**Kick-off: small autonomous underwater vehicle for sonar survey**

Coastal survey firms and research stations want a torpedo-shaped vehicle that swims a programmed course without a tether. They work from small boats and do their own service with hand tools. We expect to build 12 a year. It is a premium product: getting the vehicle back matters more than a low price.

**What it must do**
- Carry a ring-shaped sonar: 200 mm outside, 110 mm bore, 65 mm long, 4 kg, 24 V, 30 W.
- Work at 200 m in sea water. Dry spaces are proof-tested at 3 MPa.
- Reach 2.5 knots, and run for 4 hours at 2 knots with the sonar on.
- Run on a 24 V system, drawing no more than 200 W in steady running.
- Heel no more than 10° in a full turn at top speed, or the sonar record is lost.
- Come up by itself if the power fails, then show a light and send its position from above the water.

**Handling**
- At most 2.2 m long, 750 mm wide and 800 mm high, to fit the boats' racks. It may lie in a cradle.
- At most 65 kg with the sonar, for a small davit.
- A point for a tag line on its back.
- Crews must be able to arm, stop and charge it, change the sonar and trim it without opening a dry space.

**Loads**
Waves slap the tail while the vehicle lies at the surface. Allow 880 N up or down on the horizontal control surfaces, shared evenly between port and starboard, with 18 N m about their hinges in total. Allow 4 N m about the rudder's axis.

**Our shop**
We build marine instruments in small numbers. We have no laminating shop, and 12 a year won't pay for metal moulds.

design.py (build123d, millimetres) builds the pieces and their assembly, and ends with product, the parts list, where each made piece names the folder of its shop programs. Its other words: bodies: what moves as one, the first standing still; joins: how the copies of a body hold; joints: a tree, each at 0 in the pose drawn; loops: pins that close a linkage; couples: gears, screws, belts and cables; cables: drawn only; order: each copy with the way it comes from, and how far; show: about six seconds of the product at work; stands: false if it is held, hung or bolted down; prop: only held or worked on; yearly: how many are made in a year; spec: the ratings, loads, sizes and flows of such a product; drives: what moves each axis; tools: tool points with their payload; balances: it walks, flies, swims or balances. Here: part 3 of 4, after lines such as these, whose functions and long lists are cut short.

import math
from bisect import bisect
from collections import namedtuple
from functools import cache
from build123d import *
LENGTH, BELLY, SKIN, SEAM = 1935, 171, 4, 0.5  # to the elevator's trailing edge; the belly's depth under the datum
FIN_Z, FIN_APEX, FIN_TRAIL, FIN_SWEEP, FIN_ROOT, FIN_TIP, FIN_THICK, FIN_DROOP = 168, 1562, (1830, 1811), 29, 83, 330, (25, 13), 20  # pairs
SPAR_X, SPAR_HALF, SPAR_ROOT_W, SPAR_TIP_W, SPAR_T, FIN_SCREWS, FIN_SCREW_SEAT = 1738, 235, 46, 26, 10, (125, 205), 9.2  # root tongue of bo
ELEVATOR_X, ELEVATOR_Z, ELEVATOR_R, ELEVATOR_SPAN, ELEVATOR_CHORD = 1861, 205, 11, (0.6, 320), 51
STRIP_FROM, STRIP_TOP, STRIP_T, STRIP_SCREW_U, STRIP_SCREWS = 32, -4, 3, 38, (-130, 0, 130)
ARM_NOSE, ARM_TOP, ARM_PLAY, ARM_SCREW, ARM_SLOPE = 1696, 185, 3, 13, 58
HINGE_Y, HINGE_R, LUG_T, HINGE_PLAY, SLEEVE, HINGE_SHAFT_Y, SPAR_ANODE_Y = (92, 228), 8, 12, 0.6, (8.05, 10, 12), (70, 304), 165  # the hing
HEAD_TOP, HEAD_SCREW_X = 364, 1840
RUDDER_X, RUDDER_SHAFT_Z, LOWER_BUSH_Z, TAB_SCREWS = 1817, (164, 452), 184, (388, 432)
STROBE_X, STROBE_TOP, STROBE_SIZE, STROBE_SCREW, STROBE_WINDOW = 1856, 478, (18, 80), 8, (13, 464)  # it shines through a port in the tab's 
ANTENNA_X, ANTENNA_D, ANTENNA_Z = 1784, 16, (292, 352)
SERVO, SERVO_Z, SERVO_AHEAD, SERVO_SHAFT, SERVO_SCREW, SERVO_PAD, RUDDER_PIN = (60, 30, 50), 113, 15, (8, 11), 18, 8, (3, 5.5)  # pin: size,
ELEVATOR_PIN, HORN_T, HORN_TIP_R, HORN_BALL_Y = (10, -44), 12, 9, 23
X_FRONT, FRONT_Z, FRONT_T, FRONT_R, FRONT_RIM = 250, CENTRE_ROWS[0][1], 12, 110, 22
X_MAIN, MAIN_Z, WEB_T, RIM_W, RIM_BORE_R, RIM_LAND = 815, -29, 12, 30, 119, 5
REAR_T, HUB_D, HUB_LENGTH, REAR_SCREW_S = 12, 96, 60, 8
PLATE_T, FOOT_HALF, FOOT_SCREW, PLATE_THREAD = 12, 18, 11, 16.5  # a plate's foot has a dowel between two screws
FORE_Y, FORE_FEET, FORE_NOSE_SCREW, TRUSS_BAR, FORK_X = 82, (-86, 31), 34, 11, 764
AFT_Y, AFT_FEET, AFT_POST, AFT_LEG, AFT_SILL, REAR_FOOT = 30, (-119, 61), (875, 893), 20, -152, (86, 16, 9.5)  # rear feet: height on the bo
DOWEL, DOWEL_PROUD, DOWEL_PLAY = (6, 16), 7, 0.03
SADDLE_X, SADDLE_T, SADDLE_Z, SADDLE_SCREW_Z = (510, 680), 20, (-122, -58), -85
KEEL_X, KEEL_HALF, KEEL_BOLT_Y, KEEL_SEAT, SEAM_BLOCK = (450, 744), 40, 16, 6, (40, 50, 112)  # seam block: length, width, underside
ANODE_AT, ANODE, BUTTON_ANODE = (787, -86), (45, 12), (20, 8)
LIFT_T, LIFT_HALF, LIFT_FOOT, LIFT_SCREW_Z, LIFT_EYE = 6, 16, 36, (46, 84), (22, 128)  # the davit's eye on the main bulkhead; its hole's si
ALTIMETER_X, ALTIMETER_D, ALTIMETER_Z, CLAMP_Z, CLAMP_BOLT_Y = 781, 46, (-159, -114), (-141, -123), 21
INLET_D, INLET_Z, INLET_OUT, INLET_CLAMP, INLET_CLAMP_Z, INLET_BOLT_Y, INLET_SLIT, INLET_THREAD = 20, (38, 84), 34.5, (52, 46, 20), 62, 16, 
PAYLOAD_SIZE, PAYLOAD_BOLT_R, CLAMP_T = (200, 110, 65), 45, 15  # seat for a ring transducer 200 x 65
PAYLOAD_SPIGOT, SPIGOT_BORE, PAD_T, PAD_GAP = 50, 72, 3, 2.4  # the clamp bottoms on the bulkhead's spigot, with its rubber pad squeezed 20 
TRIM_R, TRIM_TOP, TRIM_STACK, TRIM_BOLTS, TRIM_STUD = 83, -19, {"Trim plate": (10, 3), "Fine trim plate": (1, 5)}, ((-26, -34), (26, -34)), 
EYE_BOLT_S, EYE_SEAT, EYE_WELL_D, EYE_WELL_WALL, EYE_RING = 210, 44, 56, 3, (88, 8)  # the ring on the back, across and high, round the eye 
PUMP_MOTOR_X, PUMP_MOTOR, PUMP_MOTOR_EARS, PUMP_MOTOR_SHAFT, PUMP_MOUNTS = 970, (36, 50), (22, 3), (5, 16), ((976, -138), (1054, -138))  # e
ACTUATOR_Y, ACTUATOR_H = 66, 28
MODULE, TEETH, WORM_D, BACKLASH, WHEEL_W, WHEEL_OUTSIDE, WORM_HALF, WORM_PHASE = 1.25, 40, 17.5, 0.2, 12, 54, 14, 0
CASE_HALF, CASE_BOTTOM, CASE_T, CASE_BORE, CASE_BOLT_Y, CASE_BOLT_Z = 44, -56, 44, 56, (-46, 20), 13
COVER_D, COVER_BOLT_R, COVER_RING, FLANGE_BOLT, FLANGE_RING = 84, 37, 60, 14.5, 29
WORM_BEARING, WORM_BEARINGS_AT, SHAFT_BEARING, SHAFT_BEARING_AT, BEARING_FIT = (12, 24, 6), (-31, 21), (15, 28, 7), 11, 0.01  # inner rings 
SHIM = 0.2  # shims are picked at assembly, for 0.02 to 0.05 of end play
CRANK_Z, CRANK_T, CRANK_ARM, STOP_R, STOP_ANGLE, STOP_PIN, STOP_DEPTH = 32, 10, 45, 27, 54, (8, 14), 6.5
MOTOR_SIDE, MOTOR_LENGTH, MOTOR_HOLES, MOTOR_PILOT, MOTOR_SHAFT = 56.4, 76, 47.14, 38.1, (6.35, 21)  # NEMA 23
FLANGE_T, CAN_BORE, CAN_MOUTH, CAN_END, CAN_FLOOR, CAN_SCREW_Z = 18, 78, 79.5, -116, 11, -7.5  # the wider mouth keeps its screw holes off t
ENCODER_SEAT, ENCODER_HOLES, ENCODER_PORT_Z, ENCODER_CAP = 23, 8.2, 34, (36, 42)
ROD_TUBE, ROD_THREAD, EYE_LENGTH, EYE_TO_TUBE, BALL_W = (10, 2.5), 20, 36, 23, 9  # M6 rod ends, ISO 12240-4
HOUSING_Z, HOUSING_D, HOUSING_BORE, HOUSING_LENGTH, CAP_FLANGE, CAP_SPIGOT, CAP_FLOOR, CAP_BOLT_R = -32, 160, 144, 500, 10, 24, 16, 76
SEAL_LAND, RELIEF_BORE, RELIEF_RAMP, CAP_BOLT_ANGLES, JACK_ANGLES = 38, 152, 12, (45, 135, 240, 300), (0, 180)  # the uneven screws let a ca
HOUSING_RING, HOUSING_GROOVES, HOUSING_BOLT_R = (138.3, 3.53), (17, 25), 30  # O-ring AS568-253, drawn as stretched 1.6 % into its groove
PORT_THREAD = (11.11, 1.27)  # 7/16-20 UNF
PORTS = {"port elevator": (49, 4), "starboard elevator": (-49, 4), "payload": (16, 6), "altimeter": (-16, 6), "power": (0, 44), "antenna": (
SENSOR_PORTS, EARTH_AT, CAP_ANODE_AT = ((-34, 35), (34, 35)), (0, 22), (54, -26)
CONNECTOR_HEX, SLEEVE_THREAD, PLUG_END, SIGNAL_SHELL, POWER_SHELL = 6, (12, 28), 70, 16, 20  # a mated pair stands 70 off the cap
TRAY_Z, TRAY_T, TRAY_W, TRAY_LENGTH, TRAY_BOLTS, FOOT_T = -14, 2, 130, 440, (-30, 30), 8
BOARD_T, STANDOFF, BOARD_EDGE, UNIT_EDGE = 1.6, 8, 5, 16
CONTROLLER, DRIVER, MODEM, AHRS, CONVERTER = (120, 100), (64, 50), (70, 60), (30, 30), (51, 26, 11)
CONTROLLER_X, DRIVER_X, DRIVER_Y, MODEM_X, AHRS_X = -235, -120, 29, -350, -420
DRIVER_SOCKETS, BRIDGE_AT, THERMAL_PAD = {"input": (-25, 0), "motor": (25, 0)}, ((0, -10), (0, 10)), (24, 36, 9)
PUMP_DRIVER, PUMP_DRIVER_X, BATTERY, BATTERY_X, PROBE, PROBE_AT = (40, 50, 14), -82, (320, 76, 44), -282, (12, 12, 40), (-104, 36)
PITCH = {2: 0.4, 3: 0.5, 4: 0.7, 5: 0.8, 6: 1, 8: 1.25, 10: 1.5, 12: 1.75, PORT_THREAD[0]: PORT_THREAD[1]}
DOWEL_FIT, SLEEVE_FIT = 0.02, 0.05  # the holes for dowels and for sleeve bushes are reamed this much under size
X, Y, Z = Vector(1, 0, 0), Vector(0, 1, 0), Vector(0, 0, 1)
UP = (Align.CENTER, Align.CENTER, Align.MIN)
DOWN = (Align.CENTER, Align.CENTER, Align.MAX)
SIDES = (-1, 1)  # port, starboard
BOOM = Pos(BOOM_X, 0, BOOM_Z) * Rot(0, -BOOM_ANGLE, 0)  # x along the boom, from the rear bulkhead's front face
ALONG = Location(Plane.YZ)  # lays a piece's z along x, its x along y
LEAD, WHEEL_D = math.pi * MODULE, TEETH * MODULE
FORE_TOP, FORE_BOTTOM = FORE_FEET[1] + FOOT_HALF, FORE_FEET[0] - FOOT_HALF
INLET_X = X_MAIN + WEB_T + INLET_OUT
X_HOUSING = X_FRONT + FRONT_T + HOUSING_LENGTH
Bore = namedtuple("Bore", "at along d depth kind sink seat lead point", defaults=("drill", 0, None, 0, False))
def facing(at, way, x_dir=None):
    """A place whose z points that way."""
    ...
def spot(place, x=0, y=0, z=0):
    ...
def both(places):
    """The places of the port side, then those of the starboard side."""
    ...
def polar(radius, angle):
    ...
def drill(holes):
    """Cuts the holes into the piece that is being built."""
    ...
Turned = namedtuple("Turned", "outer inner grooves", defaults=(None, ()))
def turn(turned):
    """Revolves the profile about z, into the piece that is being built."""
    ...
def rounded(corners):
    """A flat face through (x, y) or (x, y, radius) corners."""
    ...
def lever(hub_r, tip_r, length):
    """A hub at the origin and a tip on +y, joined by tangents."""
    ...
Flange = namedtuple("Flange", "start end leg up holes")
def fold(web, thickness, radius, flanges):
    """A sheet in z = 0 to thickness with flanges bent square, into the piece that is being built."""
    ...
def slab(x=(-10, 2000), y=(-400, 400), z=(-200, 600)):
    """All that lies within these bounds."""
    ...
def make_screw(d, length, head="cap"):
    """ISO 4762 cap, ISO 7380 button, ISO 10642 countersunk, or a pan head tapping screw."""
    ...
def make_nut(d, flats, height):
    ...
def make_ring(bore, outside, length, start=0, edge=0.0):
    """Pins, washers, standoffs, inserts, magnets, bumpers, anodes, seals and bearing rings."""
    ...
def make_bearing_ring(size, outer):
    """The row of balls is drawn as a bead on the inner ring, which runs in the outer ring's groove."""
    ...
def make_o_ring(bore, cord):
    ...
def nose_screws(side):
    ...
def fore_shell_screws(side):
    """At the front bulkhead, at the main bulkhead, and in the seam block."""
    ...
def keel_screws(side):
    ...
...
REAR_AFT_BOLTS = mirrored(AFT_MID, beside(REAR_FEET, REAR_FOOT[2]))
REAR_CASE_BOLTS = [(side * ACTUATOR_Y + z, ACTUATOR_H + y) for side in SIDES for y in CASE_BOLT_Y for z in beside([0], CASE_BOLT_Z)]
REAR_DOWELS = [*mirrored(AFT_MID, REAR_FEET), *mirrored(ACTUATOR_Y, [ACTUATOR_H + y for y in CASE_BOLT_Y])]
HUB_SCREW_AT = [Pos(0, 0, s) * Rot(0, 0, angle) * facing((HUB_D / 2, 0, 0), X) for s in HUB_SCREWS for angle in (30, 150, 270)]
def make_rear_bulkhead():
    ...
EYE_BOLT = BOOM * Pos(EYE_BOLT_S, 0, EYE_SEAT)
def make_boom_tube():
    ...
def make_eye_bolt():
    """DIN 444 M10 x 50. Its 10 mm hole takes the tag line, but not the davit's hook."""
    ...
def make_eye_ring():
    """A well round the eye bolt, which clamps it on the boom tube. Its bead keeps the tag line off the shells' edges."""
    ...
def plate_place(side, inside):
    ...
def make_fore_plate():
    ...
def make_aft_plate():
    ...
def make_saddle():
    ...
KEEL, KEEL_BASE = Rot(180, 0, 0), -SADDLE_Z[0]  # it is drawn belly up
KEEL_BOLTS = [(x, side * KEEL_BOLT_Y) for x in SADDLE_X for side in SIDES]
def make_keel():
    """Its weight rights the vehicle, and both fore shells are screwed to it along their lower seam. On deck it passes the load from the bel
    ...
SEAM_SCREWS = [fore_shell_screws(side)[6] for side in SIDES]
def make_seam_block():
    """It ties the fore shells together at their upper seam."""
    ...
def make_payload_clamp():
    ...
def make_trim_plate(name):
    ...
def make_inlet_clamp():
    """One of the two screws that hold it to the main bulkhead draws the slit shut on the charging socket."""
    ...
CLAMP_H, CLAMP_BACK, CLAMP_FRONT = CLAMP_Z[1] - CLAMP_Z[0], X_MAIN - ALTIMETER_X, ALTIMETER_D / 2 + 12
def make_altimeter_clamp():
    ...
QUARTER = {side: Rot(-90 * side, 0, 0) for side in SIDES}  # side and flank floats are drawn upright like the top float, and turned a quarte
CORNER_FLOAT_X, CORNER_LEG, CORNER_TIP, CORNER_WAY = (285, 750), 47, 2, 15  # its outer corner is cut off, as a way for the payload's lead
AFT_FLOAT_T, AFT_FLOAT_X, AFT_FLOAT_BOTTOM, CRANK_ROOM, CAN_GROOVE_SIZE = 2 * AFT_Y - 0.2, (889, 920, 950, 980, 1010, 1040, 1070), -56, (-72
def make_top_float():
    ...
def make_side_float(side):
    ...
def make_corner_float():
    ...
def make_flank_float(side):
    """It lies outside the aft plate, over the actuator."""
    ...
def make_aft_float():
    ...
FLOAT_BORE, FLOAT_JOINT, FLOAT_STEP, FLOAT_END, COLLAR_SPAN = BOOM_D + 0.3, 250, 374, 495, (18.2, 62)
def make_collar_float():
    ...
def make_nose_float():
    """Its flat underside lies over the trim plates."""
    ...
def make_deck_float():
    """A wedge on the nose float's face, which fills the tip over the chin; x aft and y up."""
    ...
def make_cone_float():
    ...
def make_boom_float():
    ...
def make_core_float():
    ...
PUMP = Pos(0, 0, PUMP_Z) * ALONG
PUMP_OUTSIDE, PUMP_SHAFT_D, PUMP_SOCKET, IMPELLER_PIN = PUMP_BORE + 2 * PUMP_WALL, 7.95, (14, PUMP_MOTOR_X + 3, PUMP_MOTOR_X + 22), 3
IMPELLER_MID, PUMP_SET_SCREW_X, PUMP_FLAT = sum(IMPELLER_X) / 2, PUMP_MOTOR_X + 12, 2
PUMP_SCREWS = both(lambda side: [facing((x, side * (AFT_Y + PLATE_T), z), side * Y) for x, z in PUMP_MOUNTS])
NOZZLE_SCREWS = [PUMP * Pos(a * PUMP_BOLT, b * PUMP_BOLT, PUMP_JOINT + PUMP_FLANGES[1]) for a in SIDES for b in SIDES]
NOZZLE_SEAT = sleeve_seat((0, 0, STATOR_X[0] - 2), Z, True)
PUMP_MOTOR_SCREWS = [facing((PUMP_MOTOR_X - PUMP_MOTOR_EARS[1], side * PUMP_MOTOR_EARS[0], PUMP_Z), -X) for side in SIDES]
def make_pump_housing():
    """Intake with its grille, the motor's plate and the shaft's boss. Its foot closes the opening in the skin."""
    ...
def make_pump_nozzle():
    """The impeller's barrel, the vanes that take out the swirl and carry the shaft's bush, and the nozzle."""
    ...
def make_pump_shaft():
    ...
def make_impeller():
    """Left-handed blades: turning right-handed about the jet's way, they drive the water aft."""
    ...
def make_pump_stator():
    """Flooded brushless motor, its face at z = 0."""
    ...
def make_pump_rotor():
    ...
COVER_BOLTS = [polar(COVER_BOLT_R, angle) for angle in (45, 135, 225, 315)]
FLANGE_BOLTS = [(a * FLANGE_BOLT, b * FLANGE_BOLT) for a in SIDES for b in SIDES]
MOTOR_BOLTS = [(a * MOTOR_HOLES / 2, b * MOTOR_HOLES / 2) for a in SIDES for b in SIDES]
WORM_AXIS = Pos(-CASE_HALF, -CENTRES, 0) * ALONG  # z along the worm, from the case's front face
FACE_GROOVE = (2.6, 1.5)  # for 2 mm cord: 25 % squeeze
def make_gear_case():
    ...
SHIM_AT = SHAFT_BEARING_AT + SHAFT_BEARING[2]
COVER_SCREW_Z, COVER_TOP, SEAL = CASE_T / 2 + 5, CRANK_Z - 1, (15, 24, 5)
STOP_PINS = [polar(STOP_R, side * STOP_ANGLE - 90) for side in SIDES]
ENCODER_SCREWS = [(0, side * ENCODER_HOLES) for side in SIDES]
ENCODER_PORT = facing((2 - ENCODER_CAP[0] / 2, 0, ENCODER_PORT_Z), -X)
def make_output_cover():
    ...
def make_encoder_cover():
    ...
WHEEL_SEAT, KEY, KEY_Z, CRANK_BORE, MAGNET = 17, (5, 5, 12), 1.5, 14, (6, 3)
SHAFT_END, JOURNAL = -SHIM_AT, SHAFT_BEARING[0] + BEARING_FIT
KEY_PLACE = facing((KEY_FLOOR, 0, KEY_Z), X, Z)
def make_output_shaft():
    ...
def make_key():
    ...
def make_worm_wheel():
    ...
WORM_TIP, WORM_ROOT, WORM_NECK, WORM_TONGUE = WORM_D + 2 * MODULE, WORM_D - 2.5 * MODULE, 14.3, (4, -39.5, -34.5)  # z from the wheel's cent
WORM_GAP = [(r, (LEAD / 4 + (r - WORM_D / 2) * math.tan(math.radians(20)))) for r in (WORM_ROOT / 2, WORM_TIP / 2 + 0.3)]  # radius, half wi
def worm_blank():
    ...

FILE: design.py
@cache
def make_worm():
    gap = Face(Wire.make_polygon([(r, 0, side * half) for side in SIDES for r, half in WORM_GAP[::side]]))
    thread = Solid.sweep(gap, Wire([Edge.make_helix(LEAD, LEAD, WORM_D / 2)]), is_frenet=True)
    with BuildPart() as worm:
        turn(worm_blank())
        for k in range(-5, 5):
            add(Pos(0, 0, k * LEAD) * thread, mode=Mode.SUBTRACT, clean=False)
        wide, start, end = WORM_TONGUE
        for side in SIDES:
            flat = rounded([(side * wide / 2, start), (side * wide / 2, end, 0.5), (side * 10, end), (side * 10, start)])
            add(Solid.extrude(Plane.YZ.offset(-10) * flat, 20 * X), mode=Mode.SUBTRACT, clean=False)
    return worm.part


# Drive dog, flange and can are drawn along the worm, from the case's front face; the motor from its own face.
DOG_SLOT, DOG_SCREW_Z, SHAFT_FLAT = (WORM_TONGUE[0] + 0.1, 4), -4, 2.7
DRIVE_DOG = Turned([(16, -11, 0.5), (16, 9, 0.5)], [(MOTOR_SHAFT[0], -11), (MOTOR_SHAFT[0], 9)])
DOG_HOLES = [Bore((0, 8, DOG_SCREW_Z), -Y, 4, 6.5, "thread")]


@cache
def make_drive_dog():
    with BuildPart() as dog:
        turn(DRIVE_DOG)
        add(slab((-10, 10), (-DOG_SLOT[0] / 2, DOG_SLOT[0] / 2), (DOG_SLOT[1], 10)), mode=Mode.SUBTRACT)
        drill(DOG_HOLES)
    return dog.part


CAN_RING, CAN_GROOVE, CAN_STEP, FLANGE_SCREW_Z = 75, (-16.2, -13.6), -10.8, -11.5
SPIGOT_END = CASE_HALF + WORM_BEARINGS_AT[0] - SHIM
MOTOR_FLANGE = Turned([(CAN_BORE - 0.08, -FLANGE_T, 0.6), (CAN_BORE - 0.08, CAN_STEP), (CAN_MOUTH - 0.08, CAN_STEP, 0.3), (CAN_MOUTH - 0.08, -3), (COVER_D, -3, 0.3), (COVER_D, 0, 0.5),
                       (WORM_BEARING[1] - 0.04, 0), (WORM_BEARING[1] - 0.04, SPIGOT_END, 0.5)],
                      [(MOTOR_PILOT + 0.05, -FLANGE_T, 0.4), (MOTOR_PILOT + 0.05, 2 - FLANGE_T), (19.5, 2 - FLANGE_T, 0.5), (19.5, SPIGOT_END)], [(CAN_RING, *CAN_GROOVE)])
CAN_SCREWS = [facing((side * COVER_D / 2, 0, CAN_SCREW_Z), side * X) for side in SIDES]
MOTOR_FLANGE_HOLES = [*[Bore((*at, -FLANGE_T), Z, 4.5, FLANGE_T, seat=(7.5, FLANGE_T + FLANGE_SCREW_Z)) for at in FLANGE_BOLTS], *[Bore((*at, -FLANGE_T), Z, 4, 8.2, "tap") for at in MOTOR_BOLTS]]
MOTOR_FLANGE_SIDE_HOLES = under(CAN_SCREWS, 4, 7, "tap", below=(COVER_D - CAN_MOUTH) / 2)
MOTOR_CAN = Turned([(COVER_D, CAN_END, (9, 5)), (COVER_D, -3, 0.3)], [(0, CAN_END + CAN_FLOOR), (CAN_BORE, CAN_END + CAN_FLOOR), (CAN_BORE, CAN_STEP - 2.3), (CAN_MOUTH, CAN_STEP - 0.2), (CAN_MOUTH, -3, 0.3)])
CAN_ANODE_AT, GLAND_LENGTH = (-26, 0), 20
MOTOR_CAN_HOLES = [Bore((0, 0, CAN_END), Z, 10, CAN_FLOOR, "thread"), Bore((*CAN_ANODE_AT, CAN_END), Z, 4, 7.2, "tap"), *under(CAN_SCREWS, 4.5, 4)]


@cache
def make_motor_flange():
    with BuildPart() as flange:
        turn(MOTOR_FLANGE)
        drill(MOTOR_FLANGE_HOLES + MOTOR_FLANGE_SIDE_HOLES)
    return flange.part


@cache
def make_motor_can():
    with BuildPart() as can:
        turn(MOTOR_CAN)
        drill(MOTOR_CAN_HOLES)
    return can.part


@cache
def make_stator():
    """NEMA 23 stepper, its face at z = 0."""
    with BuildPart() as motor:
        with BuildSketch():
            RectangleRounded(MOTOR_SIDE, MOTOR_SIDE, 4.6)
        extrude(amount=-MOTOR_LENGTH)
        with Locations(*[(1.2 * x, 1.2 * y, -5) for x, y in MOTOR_BOLTS]):
            Box(18, 18, MOTOR_LENGTH, align=DOWN, mode=Mode.SUBTRACT)
        Cylinder(MOTOR_PILOT / 2, 1.6, align=UP)
        drill([Bore((*at, 0), -Z, 5, 5) for at in MOTOR_BOLTS] + [Bore((0, 0, 1.6), -Z, MOTOR_SHAFT[0] + 0.1, MOTOR_LENGTH - 2), Bore((0, 0, -11.9), -Z, 36, 52.2)])
    return motor.part


@cache
def make_rotor():
    with BuildPart() as rotor:
        turn(Turned([(MOTOR_SHAFT[0], -71), (MOTOR_SHAFT[0], -64), (35.6, -64), (35.6, -12), (MOTOR_SHAFT[0], -12), (MOTOR_SHAFT[0], MOTOR_SHAFT[1], 0.3)]))
        add(slab((-5, 5), (SHAFT_FLAT, 5), (6, 30)), mode=Mode.SUBTRACT)
    return rotor.part


@cache
def make_encoder():
    """12-bit magnetic encoder module; its chip faces -z."""
    with BuildPart() as module:
        Cylinder(11, BOARD_T, align=DOWN)
        with Locations((0, 0, -BOARD_T)):
            Box(6.2, 5.3, 1.4, align=DOWN)
        drill([Bore((*at, 0), -Z, 2.4, BOARD_T) for at in ENCODER_SCREWS])
    return module.part


CRANK_HOLES = [Bore((0, 0, CRANK_T), -Z, CRANK_BORE, CRANK_T, "ream", sink=CRANK_BORE + 1), Bore((0, -CRANK_ARM, CRANK_T), -Z, 6, CRANK_T, "thread"), Bore((13, 0, CRANK_T / 2), -X, 5 - DOWEL_FIT, 26, "ream")]


def crank_face():
    """Its flanks meet the stop pins at 21.4 deg."""
    return Rot(0, 0, 180) * lever(13, 8, CRANK_ARM)


@cache
def make_crank():
    with BuildPart() as crank:
        extrude(crank_face(), CRANK_T, dir=Z)
        drill(CRANK_HOLES)
    return crank.part


def actuator(side):
    """Each drives the half of the elevator on its side."""
    return BOOM * Pos(-CASE_HALF, side * ACTUATOR_Y, ACTUATOR_H) * Rot(90, 0, 0)


def output(side):
    return actuator(side) * Rot(0, 90 - 90 * side, 0)


HANDS = {-1: "Port", 1: "Starboard"}
SURFACES = {side: f"{hand.lower()} elevator" for side, hand in HANDS.items()}
ELEVATOR = Pos(ELEVATOR_X, 0, ELEVATOR_Z)
CRANK_BALL = {side: spot(output(side), 0, -CRANK_ARM, CRANK_Z + CRANK_T + BALL_W / 2) for side in SIDES}
HORN_BALL = {side: spot(ELEVATOR, ELEVATOR_PIN[0], side * HORN_BALL_Y, ELEVATOR_PIN[1]) for side in SIDES}
ROD_LENGTH = round((HORN_BALL[1] - CRANK_BALL[1]).length - 2 * EYE_TO_TUBE, 1)
ROD_HOLES = [Bore((0, 0, z), way, 6, ROD_THREAD, "tap") for z, way in ((0, Z), (ROD_LENGTH, -Z))]


@cache
def make_pushrod():
    """Stainless tube, like its ends and its crank.  Half a turn of an eye sets the length."""
    with BuildPart() as rod:
        with BuildSketch():
            Circle(ROD_TUBE[0] / 2)
            Circle(ROD_TUBE[0] / 2 - ROD_TUBE[1], mode=Mode.SUBTRACT)
        extrude(amount=ROD_LENGTH)
        drill(ROD_HOLES)
    return rod.part


@cache
def make_rod_eye():
    """Rod end, its ball at the origin, its bore along z and its shank along x."""
    with BuildPart() as eye:
        Cylinder(10, 6.5)
        with Locations(ALONG):
            Cylinder(3, EYE_LENGTH, align=UP)
        Sphere(6.4, mode=Mode.SUBTRACT)
    return eye.part


@cache
def make_rod_ball():
    with BuildPart() as ball:
        Sphere(6.35)
        Box(20, 20, BALL_W, mode=Mode.INTERSECT)
        Cylinder(3.01, 20, mode=Mode.SUBTRACT)
    return ball.part


# ---------------------------------------------------------------- Dry housing
# Caps are drawn from their outer face, z inward. The tube is turned all over from 165 x 12.5. Between the seals' lands its wall is 4:
# 60 MPa of hoop stress at the proof pressure of 3 MPa; it buckles at 7 MPa. Two M4 x 30 screws in a cap's jacking threads lift it off its O-rings.

HOUSING = Pos(X_HOUSING, 0, HOUSING_Z)
CAPS = {"front": HOUSING * Pos(-HOUSING_LENGTH, 0, 0) * ALONG, "aft": HOUSING * facing((0, 0, 0), -X, -Y)}
TUBE_LENGTH, CAP_END = HOUSING_LENGTH - 2 * CAP_FLANGE, CAP_FLANGE + CAP_SPIGOT
CAP_BOLTS = [polar(CAP_BOLT_R, angle) for angle in CAP_BOLT_ANGLES]
TUBE_MOUTH = [(HOUSING_BORE, 0, (3, 0.8)), (HOUSING_BORE, SEAL_LAND), (RELIEF_BORE, SEAL_LAND + RELIEF_RAMP)]
HOUSING_TUBE = Turned([(HOUSING_D, 0, 0.6), (HOUSING_D, TUBE_LENGTH, 0.6)], [*TUBE_MOUTH, *[(d, TUBE_LENGTH - z, *edge) for d, z, *edge in TUBE_MOUTH[::-1]]])
HOUSING_TUBE_HOLES = [Bore((*at, z), way, 4, 9.2, "tap") for at in CAP_BOLTS for z, way in ((0, Z), (TUBE_LENGTH, -Z))]
END_CAP = Turned([(HOUSING_D, 0, 1), (HOUSING_D, CAP_FLANGE, 0.4), (HOUSING_BORE - 0.1, CAP_FLANGE), (HOUSING_BORE - 0.1, CAP_END, 1)],
                 [(0, CAP_FLOOR), (126, CAP_FLOOR), (126, CAP_END, 1)], [(HOUSING_RING[0], z - 2.4, z + 2.4) for z in HOUSING_GROOVES])
CAP_SCREW_Z = 4
CAP_HOLES = [*[Bore((*at, 0), Z, 4.5, CAP_FLANGE, seat=(12, CAP_SCREW_Z)) for at in CAP_BOLTS],  # the counterbores are open to the rim
             *[Bore((*polar(CAP_BOLT_R, angle), 0), Z, 4, CAP_FLANGE, "thread") for angle in JACK_ANGLES]]
TRAY_BOLT_Z = TRAY_Z - 14
CAP_OUTER_HOLES = {"front": [Bore((y, z + FRONT_Z - HOUSING_Z, 0), Z, 6, 9.6, "tap") for y, z in HOUSING_BOLTS],
                   "aft": [*[Bore((*at, 0), Z, PORT_THREAD[0], CAP_FLOOR, "thread") for at in PORTS.values()], *[Bore((*at, 0), Z, 10, CAP_FLOOR, "thread") for at in SENSOR_PORTS],
                           Bore((*CAP_ANODE_AT, 0), Z, 4, 7.2, "tap")]}
CAP_INNER_HOLES = {"front": [], "aft": [Bore((*at, CAP_FLOOR), -Z, 4, 9.2, "tap") for at in [*[(y, TRAY_BOLT_Z) for y in TRAY_BOLTS], EARTH_AT]]}


@cache
def make_housing_tube():
    with BuildPart() as tube:
        turn(HOUSING_TUBE)
        drill(HOUSING_TUBE_HOLES)
    return tube.part


@cache
def make_end_cap(end):
    with BuildPart() as cap:
        turn(END_CAP)
        drill(CAP_HOLES + CAP_OUTER_HOLES[end] + CAP_INNER_HOLES[end])
    return cap.part


def corner_holes(size, x=0, y=0, edge=BOARD_EDGE):
    return [(x + a * (size[0] / 2 - edge), y + b * (size[1] / 2 - edge)) for a in SIDES for b in SIDES]


TRAY = HOUSING * Pos(0, 0, TRAY_Z)
TRAY_ENDS = (-CAP_FLOOR - TRAY_LENGTH, -CAP_FLOOR)
BOARD_POSTS = [*corner_holes(CONTROLLER, CONTROLLER_X), *[at for side in SIDES for at in corner_holes(DRIVER, DRIVER_X, side * DRIVER_Y)], *corner_holes(MODEM, MODEM_X), *corner_holes(AHRS, AHRS_X)[::3]]
PUMP_DRIVER_BOLTS, BATTERY_BOLTS = ((0, -14), (0, 14)), tuple(corner_holes(BATTERY, edge=UNIT_EDGE))
UNIT_BOLTS = [*[(PUMP_DRIVER_X + x, y) for x, y in PUMP_DRIVER_BOLTS], *[(BATTERY_X + x, y) for x, y in BATTERY_BOLTS], PROBE_AT]
GROMMETS, GROMMET_D = {"pump": (-280, -56), "leak": (-272, 56), "power": (-48, 34), "supply": (-72, 38), "rudder": (-48, 18), "antenna": (-48, -24)}, 8  # cable ways


def tray_plan():
    bend, neck = 2 * TRAY_T, 42
    x0, x1, half = TRAY_ENDS[0] + bend, TRAY_ENDS[1] - bend, TRAY_W / 2
    with BuildSketch() as web:
        add(rounded([(x0, -neck), (x0 + 14, -neck, 3), (x0 + 14, -half, 5), (x1 - 20, -half, 5), (x1 - 20, -neck, 3), (x1, -neck),
                     (x1, neck), (x1 - 20, neck, 3), (x1 - 20, half, 5), (x0 + 14, half, 5), (x0 + 14, neck, 3), (x0, neck)]))
        with Locations(*GROMMETS.values()):
            Circle(GROMMET_D / 2, mode=Mode.SUBTRACT)
        with Locations(*BOARD_POSTS):
            Circle(2.1, mode=Mode.SUBTRACT)
        with Locations(*UNIT_BOLTS):
            Circle(1.7, mode=Mode.SUBTRACT)
    drop = TRAY_Z - TRAY_BOLT_Z
    holes = [(neck + y, drop, 4.5) for y in TRAY_BOLTS]
    return web.face(), [Flange((x1, -neck), (x1, neck), drop + 8, -1, holes), Flange((x0, neck), (x0, -neck), drop + 8, -1, holes)]


@cache
def make_tray():
    web, flanges = tray_plan()
    with BuildPart() as tray:
        fold(web, TRAY_T, TRAY_T, flanges)
    return tray.part


@cache
def make_grommet():
    with BuildPart() as grommet:
        turn(Turned([(11, -2, 0.6), (11, 0), (GROMMET_D, 0), (GROMMET_D, TRAY_T), (11, TRAY_T), (11, TRAY_T + 2, 0.6)], [(5, -2, 0.5), (5, TRAY_T + 2, 0.5)]))
    return grommet.part


FOOT_HOLES = [Bore((y, TRAY_BOLT_Z, 0), Z, 4, FOOT_T, "thread") for y in TRAY_BOLTS]


def foot_face():
    with BuildSketch() as foot:
        Circle(HOUSING_BORE / 2 - 0.3)
        with Locations((0, 22)):
            RectangleRounded(90, 50, 20, mode=Mode.SUBTRACT)
    return foot.face()


@cache
def make_tray_foot():
    with BuildPart() as foot:
        extrude(foot_face(), FOOT_T, dir=Z)
        drill(FOOT_HOLES)
    return foot.part


@cache
def make_board(size, holes=None, parts=0):
    """A circuit board; bought ones with a block for their parts."""
    with BuildPart() as board:
        with BuildSketch():
            Rectangle(*size)
            with Locations(*(holes or corner_holes(size))):
                Circle(1.6, mode=Mode.SUBTRACT)
        extrude(amount=BOARD_T)
        if parts:
            Box(size[0] - 18, size[1] - 6, BOARD_T + parts, align=UP)
    return board.part


@cache
def make_unit(size, holes):
    """A potted unit that hangs under the tray on M3 screws."""
    with BuildPart() as unit:
        Box(*size, align=DOWN)
        fillet(unit.edges().filter_by(Axis.Z), 2)
        drill([Bore((*at, 0), -Z, 3, 6) for at in holes])
    return unit.part


@cache
def make_fitting(stud, length, flats, height, body=None, bore=0):
    """Connectors, penetrators and sensors that screw into a wall: stud below z = 0, hexagon, body."""
    with BuildPart() as fitting:
        Cylinder(stud / 2, length, align=DOWN)
        with BuildSketch():
            RegularPolygon(flats / 2, 6, major_radius=False)
        extrude(amount=height)
        if body:
            Cylinder(body[0] / 2, body[1], align=UP)
        if bore:
            Cylinder(bore / 2, 100, mode=Mode.SUBTRACT)
    return fitting.part


def make_connector(shell):
    return make_fitting(PORT_THREAD[0], 12.7, shell + 3, CONNECTOR_HEX, (shell, SLEEVE_THREAD[1]))


@cache
def make_plug(shell):
    """Keyed wet-mate plug with its locking sleeve, from the cap's face."""
    start, end = SLEEVE_THREAD
    with BuildPart() as plug:
        turn(Turned([(shell + 5, start, 0.5), (shell + 5, end + 14, 1.5), (shell - 1, end + 14), (10, PLUG_END)], [(shell, start), (shell, end), (0, end)]))
    return plug.part

@cache
def make_inlet():
    """In-line wet-mate socket, moulded onto its lead."""
    (low, high), (d, deep) = INLET_Z, INLET_THREAD
    with BuildPart() as inlet:
        turn(Turned([(10, low), (INLET_D, low + 10), (INLET_D, high, 1)], [(0, high - deep - 2), (d, high - deep - 2), (d, high, 0.5)]))
    return inlet.part


@cache
def make_arming_plug():
    """Shorting plug with a finger tab, which ends level with the skin."""
    d, deep = INLET_THREAD
    with BuildPart() as plug:
        turn(Turned([(d, -deep, 0.5), (d, 0), (INLET_D, 0), (INLET_D, 4, 1)]))
        with BuildSketch(Plane.XY.offset(4)):
            SlotOverall(INLET_D - 3, 5, rotation=90)
        extrude(amount=11)
    return plug.part


@cache
def make_strobe():
    d, length = STROBE_SIZE
    with BuildPart() as strobe:
        Cylinder(d / 2, length, align=UP)
        fillet(strobe.faces().sort_by(Axis.Z)[-1].edges(), 6)
        drill([Bore((0, d / 2, STROBE_SCREW), -Y, 5, 9)])
    return strobe.part


def make_dowel():
    return make_ring(0, *DOWEL, 0, 0.6)


@cache
def make_thermal_pad():
    with BuildPart() as pad:
        Box(*THERMAL_PAD, align=UP)
    return pad.part


@cache
def make_converter():
    """Soldered to the controller board, and bedded in adhesive."""
    with BuildPart() as converter:
        Box(*CONVERTER, align=UP)
    return converter.part


@cache
def make_lock_nut(d, flats, thread_height, height):
    """ISO 7040."""
    with BuildPart() as nut:
        add(make_nut(d, flats, thread_height))
        add(make_ring(d, flats - 1, height))
    return nut.part


# ---------------------------------------------------------------- Where the copies go, in hull sizes; port before starboard

HULL = Pos(0, 0, BELLY)  # the belly touches the floor
HERE = [Pos()]


def laid(piece, places):
    return [HULL * place * piece for place in places]


def on(frame, points, z, way=Z):
    return [frame * facing((*point, z), way) for point in points]


def worm_axis(side):
    return actuator(side) * WORM_AXIS


def spun(side):
    return worm_axis(side) * Rot(0, 0, WORM_PHASE)


def outboard(side):
    return actuator(side) * Rot(90 + 90 * side, 0, 0)


def rod_eyes(side):
    """The eye at the crank, and the eye at the horn."""
    along = (HORN_BALL[side] - CRANK_BALL[side]).normalized()
    square = lambda v: v - along * v.dot(along)
    return [facing(CRANK_BALL[side], square(Y), along), facing(HORN_BALL[side], square(Y), -along)]


def rod_balls(side):
    return [facing(CRANK_BALL[side], -side * Y), facing(HORN_BALL[side], side * Y)]


RUDDER = Pos(RUDDER_X, 0, RUDDER_SHAFT_Z[0])
PAYLOAD = FRONT * Pos(0, 0, -PAYLOAD_SIZE[2])
CLAMP = PAYLOAD * Pos(0, 0, -CLAMP_T - PAD_GAP)
(TRIM_T, TRIM_COUNT), (FINE_T, FINE_COUNT) = TRIM_STACK.values()
TRIM_FACE = -TRIM_T * TRIM_COUNT - FINE_T * FINE_COUNT
INLET = Pos(INLET_X, 0, 0)
DOWEL_SUNK = DOWEL[1] - DOWEL_PROUD
PORT_AT = dict(zip(PORTS, on(CAPS["aft"], PORTS.values(), 0, -Z)))
BUTTONS = [*on(CAPS["aft"], [CAP_ANODE_AT], 0, -Z), *both(lambda side: on(worm_axis(side), [CAN_ANODE_AT], CAN_END, -Z)),  # one on each aluminium piece that seals or bushes cut off from the frame, but two on the spar
           *both(lambda side: [facing((SPAR_X, side * SPAR_ANODE_Y, FIN_Z - SPAR_T / 2), -Z)])]
BOARD_Z = TRAY_T + STANDOFF
FOOT = HOUSING * Pos(TRAY_ENDS[0] - FOOT_T, 0, 0) * ALONG
AT = {
    "Nose cap screw": NOSE_CAP_SCREWS,
    "Fore shell screw": both(fore_shell_screws),
    "Keel screw": both(keel_screws),
    "Nose screw": both(nose_screws),
    "Aft shell screw": both(aft_shell_screws),
    "Insert": [place * Pos(0, 0, -SKIN - 0.3) for place in (*both(lambda side: aft_shell_screws(side)[6:]), *SEAM_SCREWS)],
    "Fore plate screw": on(MAIN, MAIN_FORE_BOLTS, WEB_T),
    "Lifting screw": [facing((X_MAIN - LIFT_T, 0, z), -X) for z in LIFT_SCREW_Z],
    "Front bulkhead screw": on(FRONT, FRONT_BOLTS, FRONT_BOLT_SEAT, -Z),
    "Aft plate screw": [*on(REAR, REAR_AFT_BOLTS, REAR_T), *on(MAIN, MAIN_AFT_BOLTS, 0, -Z)],
    "Main dowel": [*on(MAIN, MAIN_FORE_DOWELS, DOWEL_SUNK, -Z), *on(MAIN, MAIN_AFT_DOWELS, WEB_T - DOWEL_SUNK)],
    "Front dowel": on(FRONT, FRONT_DOWELS, FRONT_T - DOWEL_SUNK),
    "Rear dowel": on(REAR, REAR_DOWELS, DOWEL_SUNK, -Z),
    "Hub screw": [REAR * place for place in HUB_SCREW_AT],
    "Tail washer": TAIL_SCREWS,
    "Tail screw": [place * Pos(0, 0, 0.8) for place in TAIL_SCREWS],
    "Saddle": [Pos(x - SADDLE_T / 2, 0, 0) * ALONG for x in SADDLE_X],
    "Saddle screw": both(lambda side: [facing((x, side * (FORE_Y + PLATE_T), SADDLE_SCREW_Z), side * Y) for x in SADDLE_X]),
    "Keel bolt": on(KEEL, KEEL_BOLTS, KEEL_BASE + KEEL_SEAT),
    "Anode": both(lambda side: [facing((ANODE_AT[0], side * FORE_Y, ANODE_AT[1]), -side * Y)]),
    "Anode screw": both(lambda side: [facing((ANODE_AT[0], side * (FORE_Y - ANODE[1]), ANODE_AT[1]), -side * Y)]),
    "Button anode": BUTTONS,
    "Button anode screw": [place * Pos(0, 0, BUTTON_ANODE[1]) for place in BUTTONS],
    "Inlet washer": on(MAIN, MAIN_INLET_BOLTS, WEB_T + INLET_CLAMP[0]),
    "Inlet screw": on(MAIN, MAIN_INLET_BOLTS, WEB_T + INLET_CLAMP[0] + 1.6),
    "Payload screw": on(CLAMP, PAYLOAD_BOLTS, 0, -Z),
    "Trim plate": [CLAMP * Pos(0, 0, -TRIM_T * (k + 1)) for k in range(TRIM_COUNT)],
    "Fine trim plate": [CLAMP * Pos(0, 0, -TRIM_T * TRIM_COUNT - FINE_T * (k + 1)) for k in range(FINE_COUNT)],
    "Trim stud": on(CLAMP, TRIM_BOLTS, TRIM_STUD[1] - TRIM_STUD[0], -Z),
    "Trim washer": on(CLAMP, TRIM_BOLTS, TRIM_FACE, -Z),
    "Trim nut": on(CLAMP, TRIM_BOLTS, TRIM_FACE - 1.6, -Z),
    "Housing screw": on(FRONT, HOUSING_BOLTS, 0, -Z),
    "Altimeter screw": on(MAIN, MAIN_CLAMP_BOLTS, WEB_T),
    "Altimeter set screw": [facing((ALTIMETER_X - CLAMP_FRONT, 0, sum(CLAMP_Z) / 2), -X)],
    "Corner float": both(lambda side: [Pos(sum(CORNER_FLOAT_X) / 2, side * FORE_Y, FORE_TOP) * Rot(0, 0, 90 - 90 * side) * ALONG]),
    "Collar float": both(lambda side: [REAR * Pos(0, 0, COLLAR_SPAN[side < 0]) * Rot(0, 90 - 90 * side, 0)]),
    "Bush": [facing((RUDDER_X, 0, LOWER_BUSH_Z), Z), facing((RUDDER_X, 0, HEAD_TOP), -Z)],
    "Sleeve bush": [*both(lambda side: [ELEVATOR * facing((0, side * (y - LUG_T / 2), 0), side * Y) for y in HINGE_Y]), PUMP * Pos(NOZZLE_SEAT.at)],
    "Hinge arm": [plate_place(side, HINGE_Y[0] - LUG_T / 2) for side in SIDES],
    "Arm screw": both(lambda side: [facing((x, side * HINGE_Y[0], ARM_TOP), Z) for x in ARM_SCREW_X]),
    "Fin screw": both(fin_screws),
    "Tail cap screw": TAIL_CAP_SCREWS,
    "Head screw": [HEAD_SCREW],
    "Tab screw": TAB_SCREW_AT,
    "Strobe screw": [STROBE_SCREW_AT],
    "Servo screw": SERVO_SCREWS,
    "Rudder pin": [RUDDER * facing((-8, 0, RUDDER_PIN[1]), X)],
    "Trailing strip": [ELEVATOR * Pos(0, side * ELEVATOR_MID, STRIP_TOP - STRIP_T) for side in SIDES],
    "Elevator shaft": [ELEVATOR * facing((0, 0, 0), side * Y) for side in SIDES],
    "Shaft screw": on(ELEVATOR, [(SHAFT_STOP[0], side * SHAFT_STOP[1]) for side in SIDES], -ELEVATOR_R, -Z),
    "Strip screw": on(ELEVATOR, [(STRIP_SCREW_U, side * ELEVATOR_MID + y) for side in SIDES for y in STRIP_SCREWS], STRIP_TOP - STRIP_T, -Z),
    "Horn insert": [ELEVATOR * facing((ELEVATOR_PIN[0], side * HORN_Y, ELEVATOR_PIN[1]), side * Y) for side in SIDES],
    "Pump screw": PUMP_SCREWS,
    "Nozzle screw": NOZZLE_SCREWS,
    "Pump motor screw": PUMP_MOTOR_SCREWS,
    "Pump set screw": [PUMP * facing((0, PUMP_FLAT + 5, PUMP_SET_SCREW_X), Y)],
    "Impeller pin": [PUMP * facing((-10, 0, IMPELLER_MID), X)],
    "Gear case": both(lambda side: [actuator(side)]),
    "Case screw": on(REAR, REAR_CASE_BOLTS, REAR_T),
    "Output": both(lambda side: [output(side)]),
    "Encoder cover": both(lambda side: [outboard(side)]),
    "Cover ring": both(lambda side: [frame(side) * Pos(0, 0, CASE_T / 2 - FACE_GROOVE[1] + 1) for frame in (outboard, output)]),
    "Cover screw": both(lambda side: [place for frame in (outboard, output) for place in on(frame(side), COVER_BOLTS, COVER_SCREW_Z)]),
    "Shaft bearing": both(lambda side: [frame(side) * Pos(0, 0, SHAFT_BEARING_AT) for frame in (outboard, output)]),
    "Shaft shim": both(lambda side: [frame(side) * Pos(0, 0, SHIM_AT) for frame in (outboard, output)]),
    "Worm shim": both(lambda side: [worm_axis(side) * Pos(0, 0, SPIGOT_END)]),
    "Shaft seal": both(lambda side: [output(side) * Pos(0, 0, COVER_TOP - 6)]),
    "Stop pin": both(lambda side: on(output(side), STOP_PINS, COVER_TOP - STOP_DEPTH)),
    "Key": both(lambda side: [output(side) * KEY_PLACE]),
    "Magnet": both(lambda side: [output(side) * Pos(0, 0, SHAFT_END + 2 - MAGNET[1])]),
    "Encoder": both(lambda side: [outboard(side) * Pos(0, 0, ENCODER_SEAT)]),
    "Encoder screw": both(lambda side: on(outboard(side), ENCODER_SCREWS, ENCODER_SEAT - BOARD_T, -Z)),
    "Penetrator": both(lambda side: [outboard(side) * ENCODER_PORT]),
    "Worm": both(lambda side: [spun(side) * Pos(0, 0, CASE_HALF)]),
    "Worm bearing": both(lambda side: [worm_axis(side) * Pos(0, 0, CASE_HALF + z) for z in WORM_BEARINGS_AT]),
    "Worm axis": both(lambda side: [worm_axis(side)]),
    "Flange ring": both(lambda side: [worm_axis(side) * Pos(0, 0, FACE_GROOVE[1] - 1)]),
    "Flange screw": both(lambda side: on(worm_axis(side), FLANGE_BOLTS, FLANGE_SCREW_Z, -Z)),
    "Can ring": both(lambda side: [worm_axis(side) * Pos(0, 0, sum(CAN_GROOVE) / 2)]),
    "Can screw": both(lambda side: [worm_axis(side) * place for place in CAN_SCREWS]),
    "Stator": both(lambda side: [worm_axis(side) * Pos(0, 0, -FLANGE_T)]),
    "Rotor": both(lambda side: [spun(side) * Pos(0, 0, -FLANGE_T)]),
    "Motor screw": both(lambda side: on(worm_axis(side), MOTOR_BOLTS, -FLANGE_T - 5, -Z)),
    "Drive dog": both(lambda side: [spun(side)]),
    "Dog screw": both(lambda side: [spun(side) * facing((0, SHAFT_FLAT + 5, DOG_SCREW_Z), Y)]),
    "Crank": both(lambda side: [output(side) * Pos(0, 0, CRANK_Z)]),
    "Crank pin": both(lambda side: [output(side) * facing((-12, 0, CRANK_Z + CRANK_T / 2), X)]),
    "Rod eye": both(rod_eyes),
    "Rod ball": both(rod_balls),
    "Rod end screw": [place * Pos(0, 0, BALL_W / 2) for place in both(rod_balls)],
    "Rod nut": [place * Pos(EYE_TO_TUBE - 3, 0, 0) * ALONG for place in both(rod_eyes)],
    "Housing ring": [CAPS[end] * Pos(0, 0, z) for end in CAPS for z in HOUSING_GROOVES],
    "End cap screw": [place for end in CAPS for place in on(CAPS[end], CAP_BOLTS, CAP_SCREW_Z, -Z)],
    "Connector": [PORT_AT[name] for name in SURFACES.values()],
    "Sensor connector": [PORT_AT["payload"], PORT_AT["altimeter"]],
    "Motor penetrator": both(lambda side: on(worm_axis(side), [(0, 0)], CAN_END, -Z)),
    "Tray screw": [*[HOUSING * facing((TRAY_ENDS[1] - TRAY_T, y, TRAY_BOLT_Z), -X) for y in TRAY_BOLTS], *[HOUSING * facing((TRAY_ENDS[0] + TRAY_T, y, TRAY_BOLT_Z), X) for y in TRAY_BOLTS]],
    "Earth tag": on(CAPS["aft"], [EARTH_AT], CAP_FLOOR),
    "Earth screw": on(CAPS["aft"], [EARTH_AT], CAP_FLOOR + 0.8),
    "Grommet": on(TRAY, GROMMETS.values(), 0),
    "Standoff": on(TRAY, BOARD_POSTS, 0),
    "Board screw": on(TRAY, BOARD_POSTS, BOARD_Z + BOARD_T),
    "Unit screw": on(TRAY, UNIT_BOLTS, TRAY_T),
    "Driver board": [TRAY * Pos(DRIVER_X, side * DRIVER_Y, BOARD_Z) for side in SIDES],
    "Thermal pad": [TRAY * Pos(DRIVER_X, side * DRIVER_Y, TRAY_T) for side in SIDES],
}
PRESSURE_PORT, VENT_PORT = on(CAPS["aft"], SENSOR_PORTS, 0, -Z)


def pushrod_place(side):
    return rod_eyes(side)[0] * Pos(EYE_TO_TUBE, 0, 0) * ALONG


if __name__ == "__main__":
    assembly = Compound(children=[
        *laid(make_main_bulkhead(), [MAIN]),  # Main bulkhead
        *laid(make_front_bulkhead(), [FRONT]),  # Front bulkhead
        *laid(make_rear_bulkhead(), [REAR]),  # Rear bulkhead
        *laid(make_fore_plate(), [plate_place(side, FORE_Y) for side in SIDES]),  # Fore plate
        *laid(make_aft_plate(), [plate_place(side, AFT_Y) for side in SIDES]),  # Aft plate
        *laid(make_screw(6, 25), AT["Fore plate screw"]),  # Fore plate screw
        *laid(make_screw(6, 20), AT["Front bulkhead screw"]),  # Front bulkhead screw
        *laid(make_screw(6, 25), AT["Aft plate screw"]),  # Aft plate screw
        *laid(make_dowel(), AT["Main dowel"]),  # Main dowel
        *laid(make_dowel(), AT["Front dowel"]),  # Front dowel
        *laid(make_dowel(), AT["Rear dowel"]),  # Rear dowel
        *laid(make_boom_tube(), [REAR]),  # Boom tube
        *laid(make_screw(4, 12), AT["Hub screw"]),  # Hub screw
        *laid(make_saddle(), AT["Saddle"]),  # Saddle
        *laid(make_screw(6, 25, "button"), AT["Saddle screw"]),  # Saddle screw
        *laid(make_keel(), [KEEL]),  # Keel
        *laid(make_screw(6, 16), AT["Keel bolt"]),  # Keel bolt
        *laid(make_seam_block(), HERE),  # Seam block
        *laid(make_ring(6.6, *ANODE, 0, 1), AT["Anode"]),  # Anode
        *laid(make_screw(6, 22), AT["Anode screw"]),  # Anode screw
        *laid(make_ring(4.5, *BUTTON_ANODE, 0, 1), AT["Button anode"]),  # Button anode
        *laid(make_screw(4, 14, "button"), AT["Button anode screw"]),  # Button anode screw
        *laid(make_inlet_clamp(), [Pos(X_MAIN + WEB_T, 0, INLET_CLAMP_Z - INLET_CLAMP[2] / 2)]),  # Inlet clamp
        *laid(make_ring(6.4, 12, 1.6), AT["Inlet washer"]),  # Inlet washer
        *laid(make_screw(6, 65), AT["Inlet screw"]),  # Inlet screw
        *laid(make_inlet(), [INLET]),  # Charging socket
        *laid(make_arming_plug(), [INLET * Pos(0, 0, INLET_Z[1])]),  # Arming plug
        *laid(make_ring(PAYLOAD_SIZE[1], PAYLOAD_SIZE[0], PAYLOAD_SIZE[2], 0, 3), [PAYLOAD]),  # Payload
        *laid(make_ring(PAYLOAD_SIZE[1], 138, PAD_T, CLAMP_T), [CLAMP]),  # Payload pad
        *laid(make_payload_clamp(), [CLAMP]),  # Payload clamp
        *laid(make_screw(6, 45), AT["Payload screw"]),  # Payload screw
        *laid(make_trim_plate("Trim plate"), AT["Trim plate"]),  # Trim plate
        *laid(make_trim_plate("Fine trim plate"), AT["Fine trim plate"]),  # Fine trim plate
        *laid(make_ring(0, 8, TRIM_STUD[0], -TRIM_STUD[0], 0.6), AT["Trim stud"]),  # Trim stud
        *laid(make_ring(8.4, 16, 1.6), AT["Trim washer"]),  # Trim washer
        *laid(make_lock_nut(8, 13, 6.8, 9.2), AT["Trim nut"]),  # Trim nut
        *laid(make_altimeter_clamp(), [Pos(ALTIMETER_X, 0, CLAMP_Z[0])]),  # Altimeter clamp
        *laid(make_ring(0, ALTIMETER_D, ALTIMETER_Z[1] - ALTIMETER_Z[0], 0, 1.5), [Pos(ALTIMETER_X, 0, ALTIMETER_Z[0])]),  # Altimeter
        *laid(make_screw(6, 25), AT["Altimeter screw"]),  # Altimeter screw
        *laid(make_ring(0, 6, 12, -12, 0.6), AT["Altimeter set screw"]),  # Altimeter set screw
        *laid(make_strobe(), [STROBE]),  # Strobe
        *laid(make_lifting_eye(), [Pos(X_MAIN - LIFT_T, 0, 0) * ALONG]),  # Lifting eye
        *laid(make_screw(6, 16, "sunk"), AT["Lifting screw"]),  # Lifting screw
        *laid(make_eye_bolt(), [EYE_BOLT]),  # Eye bolt
        *laid(make_ring(10.5, 20, 2), [EYE_BOLT]),  # Eye washer
        *laid(make_nut(10, 16, 5), [EYE_BOLT * Pos(0, 0, 2)]),  # Eye nut
        *laid(make_eye_ring(), [BOOM * Pos(EYE_BOLT_S, 0, 0)]),  # Eye ring
        *laid(make_ring(0, ANTENNA_D, ANTENNA_Z[1] - ANTENNA_Z[0], 0, 1), [Pos(ANTENNA_X, 0, ANTENNA_Z[0])]),  # Antenna
        *laid(make_top_float(), HERE),  # Top float
        *laid(make_side_float(-1), [QUARTER[-1]]),  # Port side float
        *laid(make_side_float(1), [QUARTER[1]]),  # Starboard side float
        *laid(make_corner_float(), AT["Corner float"]),  # Corner float
        *laid(make_aft_float(), [Pos(0, AFT_FLOAT_T / 2, 0) * Rot(90, 0, 0)]),  # Aft float
        *laid(make_flank_float(-1), [QUARTER[-1]]),  # Port flank float
        *laid(make_flank_float(1), [QUARTER[1]]),  # Starboard flank float
        *laid(make_nose_float(), [Pos(0, 0, FRONT_Z) * ALONG]),  # Nose float
        *laid(make_deck_float(), [Rot(90, 0, 0)]),  # Deck float
        *laid(make_collar_float(), AT["Collar float"]),  # Collar float
        *laid(make_cone_float(), [REAR]),  # Cone float
        *laid(make_boom_float(), [REAR]),  # Boom float
        *laid(make_core_float(), [REAR]),  # Core float
        *laid(make_nose_cap(), HERE),  # Nose cap
        *laid(make_nose_cone(), HERE),  # Nose cone
        *laid(make_screw(4.2, 19, "pan"), AT["Nose cap screw"]),  # Nose cap screw
        *laid(make_fore_shell(-1), HERE),  # Port fore shell
        *laid(make_fore_shell(1), HERE),  # Starboard fore shell
        *laid(make_aft_shell(-1), HERE),  # Port aft shell
        *laid(make_aft_shell(1), HERE),  # Starboard aft shell
        *laid(make_screw(5, 14, "sunk"), AT["Nose screw"]),  # Nose screw
        *laid(make_screw(5, 10, "sunk"), AT["Keel screw"]),  # Keel screw
        *laid(make_screw(5, 10, "sunk"), AT["Fore shell screw"]),  # Fore shell screw
        *laid(make_screw(5, 10, "sunk"), AT["Aft shell screw"]),  # Aft shell screw
        *laid(make_ring(5, 6, 6, -6), AT["Insert"]),  # Insert
        *laid(make_pump_housing(), HERE),  # Pump housing
        *laid(make_screw(4.2, 22, "pan"), AT["Pump screw"]),  # Pump screw
        *laid(make_pump_nozzle(), [PUMP]),  # Pump nozzle
        *laid(make_screw(2.9, 13, "pan"), AT["Nozzle screw"]),  # Nozzle screw
        *laid(make_pump_stator(), [PUMP * Pos(0, 0, PUMP_MOTOR_X)]),  # Pump motor stator
        *laid(make_pump_rotor(), [PUMP * Pos(0, 0, PUMP_MOTOR_X)]),  # Pump motor rotor
        *laid(make_screw(2.9, 9.5, "pan"), AT["Pump motor screw"]),  # Pump motor screw
        *laid(make_pump_shaft(), [PUMP]),  # Pump shaft
        *laid(make_ring(0, 4, 5, -5, 0.45), AT["Pump set screw"]),  # Pump set screw
        *laid(make_impeller(), [PUMP]),  # Impeller
        *laid(make_ring(0, IMPELLER_PIN, 20, 0, 0.3), AT["Impeller pin"]),  # Impeller pin
        *laid(make_bush(), AT["Bush"]),  # Bush
        *laid(make_ring(*SLEEVE, 0, 0.3), AT["Sleeve bush"]),  # Sleeve bush
        *laid(make_tail_block(), HERE),  # Tail block
        *laid(make_ring(4.3, 9, 0.8), AT["Tail washer"]),  # Tail washer
        *laid(make_screw(4, 16), AT["Tail screw"]),  # Tail screw
        *laid(make_tail_cap(), HERE),  # Tail cap
        *laid(make_screw(4.2, 16, "pan"), AT["Tail cap screw"]),  # Tail cap screw
        *laid(make_tail_spar(), [Pos(SPAR_X, 0, FIN_Z - SPAR_T / 2)]),  # Tail spar
        *laid(make_hinge_arm(), AT["Hinge arm"]),  # Hinge arm
        *laid(make_screw(5, 20, "button"), AT["Arm screw"]),  # Arm screw
        *laid(make_fin(-1), HERE),  # Port fin
        *laid(make_fin(1), HERE),  # Starboard fin
        *laid(make_screw(6, 14, "sunk"), AT["Fin screw"]),  # Fin screw
        *laid(make_rudder_head(), HERE),  # Rudder head
        *laid(make_screw(4.2, 19, "pan"), AT["Head screw"]),  # Head screw
        *laid(make_rudder_shaft(), [RUDDER]),  # Rudder shaft
        *laid(make_servo_case(), [SERVO_AT]),  # Rudder servo case
        *laid(make_servo_output(), [SERVO_AT]),  # Rudder servo output
        *laid(make_screw(4, 14), AT["Servo screw"]),  # Servo screw
        *laid(make_ring(0, RUDDER_PIN[0], 16, 0, 0.3), AT["Rudder pin"]),  # Rudder pin
        *laid(make_tab(), HERE),  # Rudder tab
        *laid(make_screw(5, 16, "sunk"), AT["Tab screw"]),  # Tab screw
        *laid(make_screw(5, 10, "sunk"), AT["Strobe screw"]),  # Strobe screw
        *laid(make_elevator(-1), [ELEVATOR]),  # Port elevator
        *laid(make_elevator(1), [ELEVATOR]),  # Starboard elevator
        *laid(make_trailing_strip(), AT["Trailing strip"]),  # Trailing strip
        *laid(make_screw(2.9, 9.5, "pan"), AT["Strip screw"]),  # Strip screw
        *laid(make_elevator_shaft(), AT["Elevator shaft"]),  # Elevator shaft
        *laid(make_screw(2.9, 9.5, "pan"), AT["Shaft screw"]),  # Shaft screw
        *laid(make_ring(6, 7, 10, -10), AT["Horn insert"]),  # Horn insert
        *laid(make_gear_case(), AT["Gear case"]),  # Gear case
        *laid(make_screw(6, 22), AT["Case screw"]),  # Case screw
        *laid(make_output_cover(), AT["Output"]),  # Output cover
        *laid(make_encoder_cover(), AT["Encoder cover"]),  # Encoder cover
        *laid(make_o_ring(COVER_RING, 2), AT["Cover ring"]),  # Cover O-ring
        *laid(make_screw(4, 12), AT["Cover screw"]),  # Cover screw
        *laid(make_bearing_ring(SHAFT_BEARING, False), AT["Shaft bearing"]),  # Shaft bearing inner
        *laid(make_bearing_ring(SHAFT_BEARING, True), AT["Shaft bearing"]),  # Shaft bearing outer
        *laid(make_ring(20, SHAFT_BEARING[1] - 0.1, SHIM), AT["Shaft shim"]),  # Shaft shim
        *laid(make_ring(17, WORM_BEARING[1] - 0.1, SHIM), AT["Worm shim"]),  # Worm shim
        *laid(make_ring(SEAL[0] - 0.6, SEAL[1] + 0.3, SEAL[2], 0, 0.4), AT["Shaft seal"]),  # Shaft seal
        *laid(make_ring(0, *STOP_PIN, 0, 0.5), AT["Stop pin"]),  # Stop pin
        *laid(make_output_shaft(), AT["Output"]),  # Output shaft
        *laid(make_key(), AT["Key"]),  # Key
        *laid(make_worm_wheel(), AT["Output"]),  # Worm wheel
        *laid(make_ring(0, *MAGNET), AT["Magnet"]),  # Magnet
        *laid(make_encoder(), AT["Encoder"]),  # Encoder
        *laid(make_screw(2, 6), AT["Encoder screw"]),  # Encoder screw
        *laid(make_fitting(8, 8, 11, 5, (10, 16), 4.6), AT["Penetrator"]),  # Penetrator
        *laid(make_worm(), AT["Worm"]),  # Worm
        *laid(make_bearing_ring(WORM_BEARING, False), AT["Worm bearing"]),  # Worm bearing inner
        *laid(make_bearing_ring(WORM_BEARING, True), AT["Worm bearing"]),  # Worm bearing outer
        *laid(make_motor_flange(), AT["Worm axis"]),  # Motor flange
        *laid(make_o_ring(FLANGE_RING, 2), AT["Flange ring"]),  # Flange O-ring
        *laid(make_screw(4, 20), AT["Flange screw"]),  # Flange screw
        *laid(make_stator(), AT["Stator"]),  # Motor stator
        *laid(make_rotor(), AT["Rotor"]),  # Motor rotor
        *laid(make_screw(4, 12), AT["Motor screw"]),  # Motor screw
        *laid(make_drive_dog(), AT["Drive dog"]),  # Drive dog
        *laid(make_ring(0, 4, 5, -5, 0.45), AT["Dog screw"]),  # Dog screw
        *laid(make_motor_can(), AT["Worm axis"]),  # Motor can
        *laid(make_o_ring(CAN_RING, 2), AT["Can ring"]),  # Can O-ring
        *laid(make_screw(4, 8), AT["Can screw"]),  # Can screw
        *laid(make_fitting(10, CAN_FLOOR + 1, 16, 6, (14, GLAND_LENGTH), 7.1), AT["Motor penetrator"]),  # Motor penetrator
        *laid(make_crank(), AT["Crank"]),  # Elevator crank
        *laid(make_ring(0, 5, 24, 0, 0.4), AT["Crank pin"]),  # Crank pin
        *laid(make_pushrod(), [pushrod_place(side) for side in SIDES]),  # Elevator pushrod
        *laid(make_rod_eye(), AT["Rod eye"]),  # Rod eye
        *laid(make_rod_ball(), AT["Rod ball"]),  # Rod ball

        *laid(make_screw(6, 18), AT["Rod end screw"]),  # Rod end screw
        *laid(make_nut(6, 10, 3), AT["Rod nut"]),  # Rod nut
        *laid(make_housing_tube(), [CAPS["front"] * Pos(0, 0, CAP_FLANGE)]),  # Housing tube
        *laid(make_end_cap("front"), [CAPS["front"]]),  # Front end cap
        *laid(make_end_cap("aft"), [CAPS["aft"]]),  # Connector cap
        *laid(make_o_ring(*HOUSING_RING), AT["Housing ring"]),  # Housing O-ring
        *laid(make_screw(4, 14), AT["End cap screw"]),  # End cap screw
        *laid(make_screw(6, 20), AT["Housing screw"]),  # Housing screw
        *laid(make_connector(SIGNAL_SHELL), AT["Connector"]),  # Connector
        *laid(make_plug(SIGNAL_SHELL), AT["Connector"]),  # Plug
        *laid(make_connector(SIGNAL_SHELL), AT["Sensor connector"]),  # Sensor connector
        *laid(make_plug(SIGNAL_SHELL), AT["Sensor connector"]),  # Sensor plug
        *laid(make_connector(POWER_SHELL), [PORT_AT["power"]]),  # Power connector
        *laid(make_plug(POWER_SHELL), [PORT_AT["power"]]),  # Power plug
        *laid(make_connector(SIGNAL_SHELL), [PORT_AT["pump"]]),  # Pump connector
        *laid(make_plug(SIGNAL_SHELL), [PORT_AT["pump"]]),  # Pump plug
        *laid(make_connector(SIGNAL_SHELL), [PORT_AT["rudder"]]),  # Rudder connector
        *laid(make_plug(SIGNAL_SHELL), [PORT_AT["rudder"]]),  # Rudder plug
        *laid(make_connector(SIGNAL_SHELL), [PORT_AT["antenna"]]),  # Antenna connector
        *laid(make_plug(SIGNAL_SHELL), [PORT_AT["antenna"]]),  # Antenna plug
        *laid(make_fitting(10, 20, 16, 8, (12, 13)), [PRESSURE_PORT]),  # Pressure sensor
        *laid(make_fitting(10, 14, 16, 7, (11, 12)), [VENT_PORT]),  # Vent plug
        *laid(make_ring(4.3, 9.5, 0.8), AT["Earth tag"]),  # Earth tag
        *laid(make_screw(4, 8), AT["Earth screw"]),  # Earth screw
        *laid(make_tray(), [TRAY]),  # Tray
        *laid(make_grommet(), AT["Grommet"]),  # Grommet
        *laid(make_tray_foot(), [FOOT]),  # Tray foot
        *laid(make_screw(4, 10), AT["Tray screw"]),  # Tray screw
        *laid(make_ring(3, 4.2, BOARD_Z), AT["Standoff"]),  # Standoff
        *laid(make_screw(3, 6), AT["Board screw"]),  # Board screw
        *laid(make_screw(3, 6), AT["Unit screw"]),  # Unit screw
        *laid(make_board(CONTROLLER), [TRAY * Pos(CONTROLLER_X, 0, BOARD_Z)]),  # Controller board
        *laid(make_converter(), [TRAY * Pos(CONTROLLER_X, 0, BOARD_Z + BOARD_T)]),  # Payload converter
        *laid(make_board(DRIVER), AT["Driver board"]),  # Driver board
        *laid(make_thermal_pad(), AT["Thermal pad"]),  # Thermal pad
        *laid(make_board(MODEM, None, 12), [TRAY * Pos(MODEM_X, 0, BOARD_Z)]),  # Radio modem
        *laid(make_board(AHRS, tuple(corner_holes(AHRS)[::3]), 4), [TRAY * Pos(AHRS_X, 0, BOARD_Z)]),  # Attitude sensor
        *laid(make_unit(PUMP_DRIVER, PUMP_DRIVER_BOLTS), [TRAY * Pos(PUMP_DRIVER_X, 0, 0)]),  # Pump driver
        *laid(make_unit(BATTERY, BATTERY_BOLTS), [TRAY * Pos(BATTERY_X, 0, 0)]),  # Battery
        *laid(make_unit(PROBE, ((0, 0),)), [TRAY * Pos(*PROBE_AT, 0)]),  # Leak probe
    ])


# ---------------------------------------------------------------- The product

ORANGE, MINT, PALE, STEEL = "#ffab52 paint", "#86e8cc paint", "#d2f8ec paint", "stainless steel"
ALLOY, MARINE_SHEET, A4 = "aluminium 6061-T6", "aluminium 5052-H32", "stainless steel 316"


def made(name, material, finish, **words):
    return {name: {"folder": name.lower().replace(" ", "_"), "material": material, "finish": finish, **words}}


def fastener(standard, finish=STEEL):
    return {"bought": standard, "material": A4, "finish": finish}


def thread(d, start, end, male, pitch=None):
    return {"male": male, "d": d, "pitch": pitch or PITCH[d], "from": list(start), "to": list(end)}


def stud(d, length, pitch=None):
    return thread(d, (0, 0, 0), (0, 0, -length), True, pitch)


def sleeve_thread(shell, male):
    return thread(shell, *[(0, 0, z) for z in SLEEVE_THREAD], male, 1.5)


def unit_threads(holes):
    return [thread(3, (*at, 0), (*at, -6), False) for at in holes]


def copies(name, first=1, last=None):
    return [f"{name}-{k}" for k in range(first, (last or len(AT[name])) + 1)]
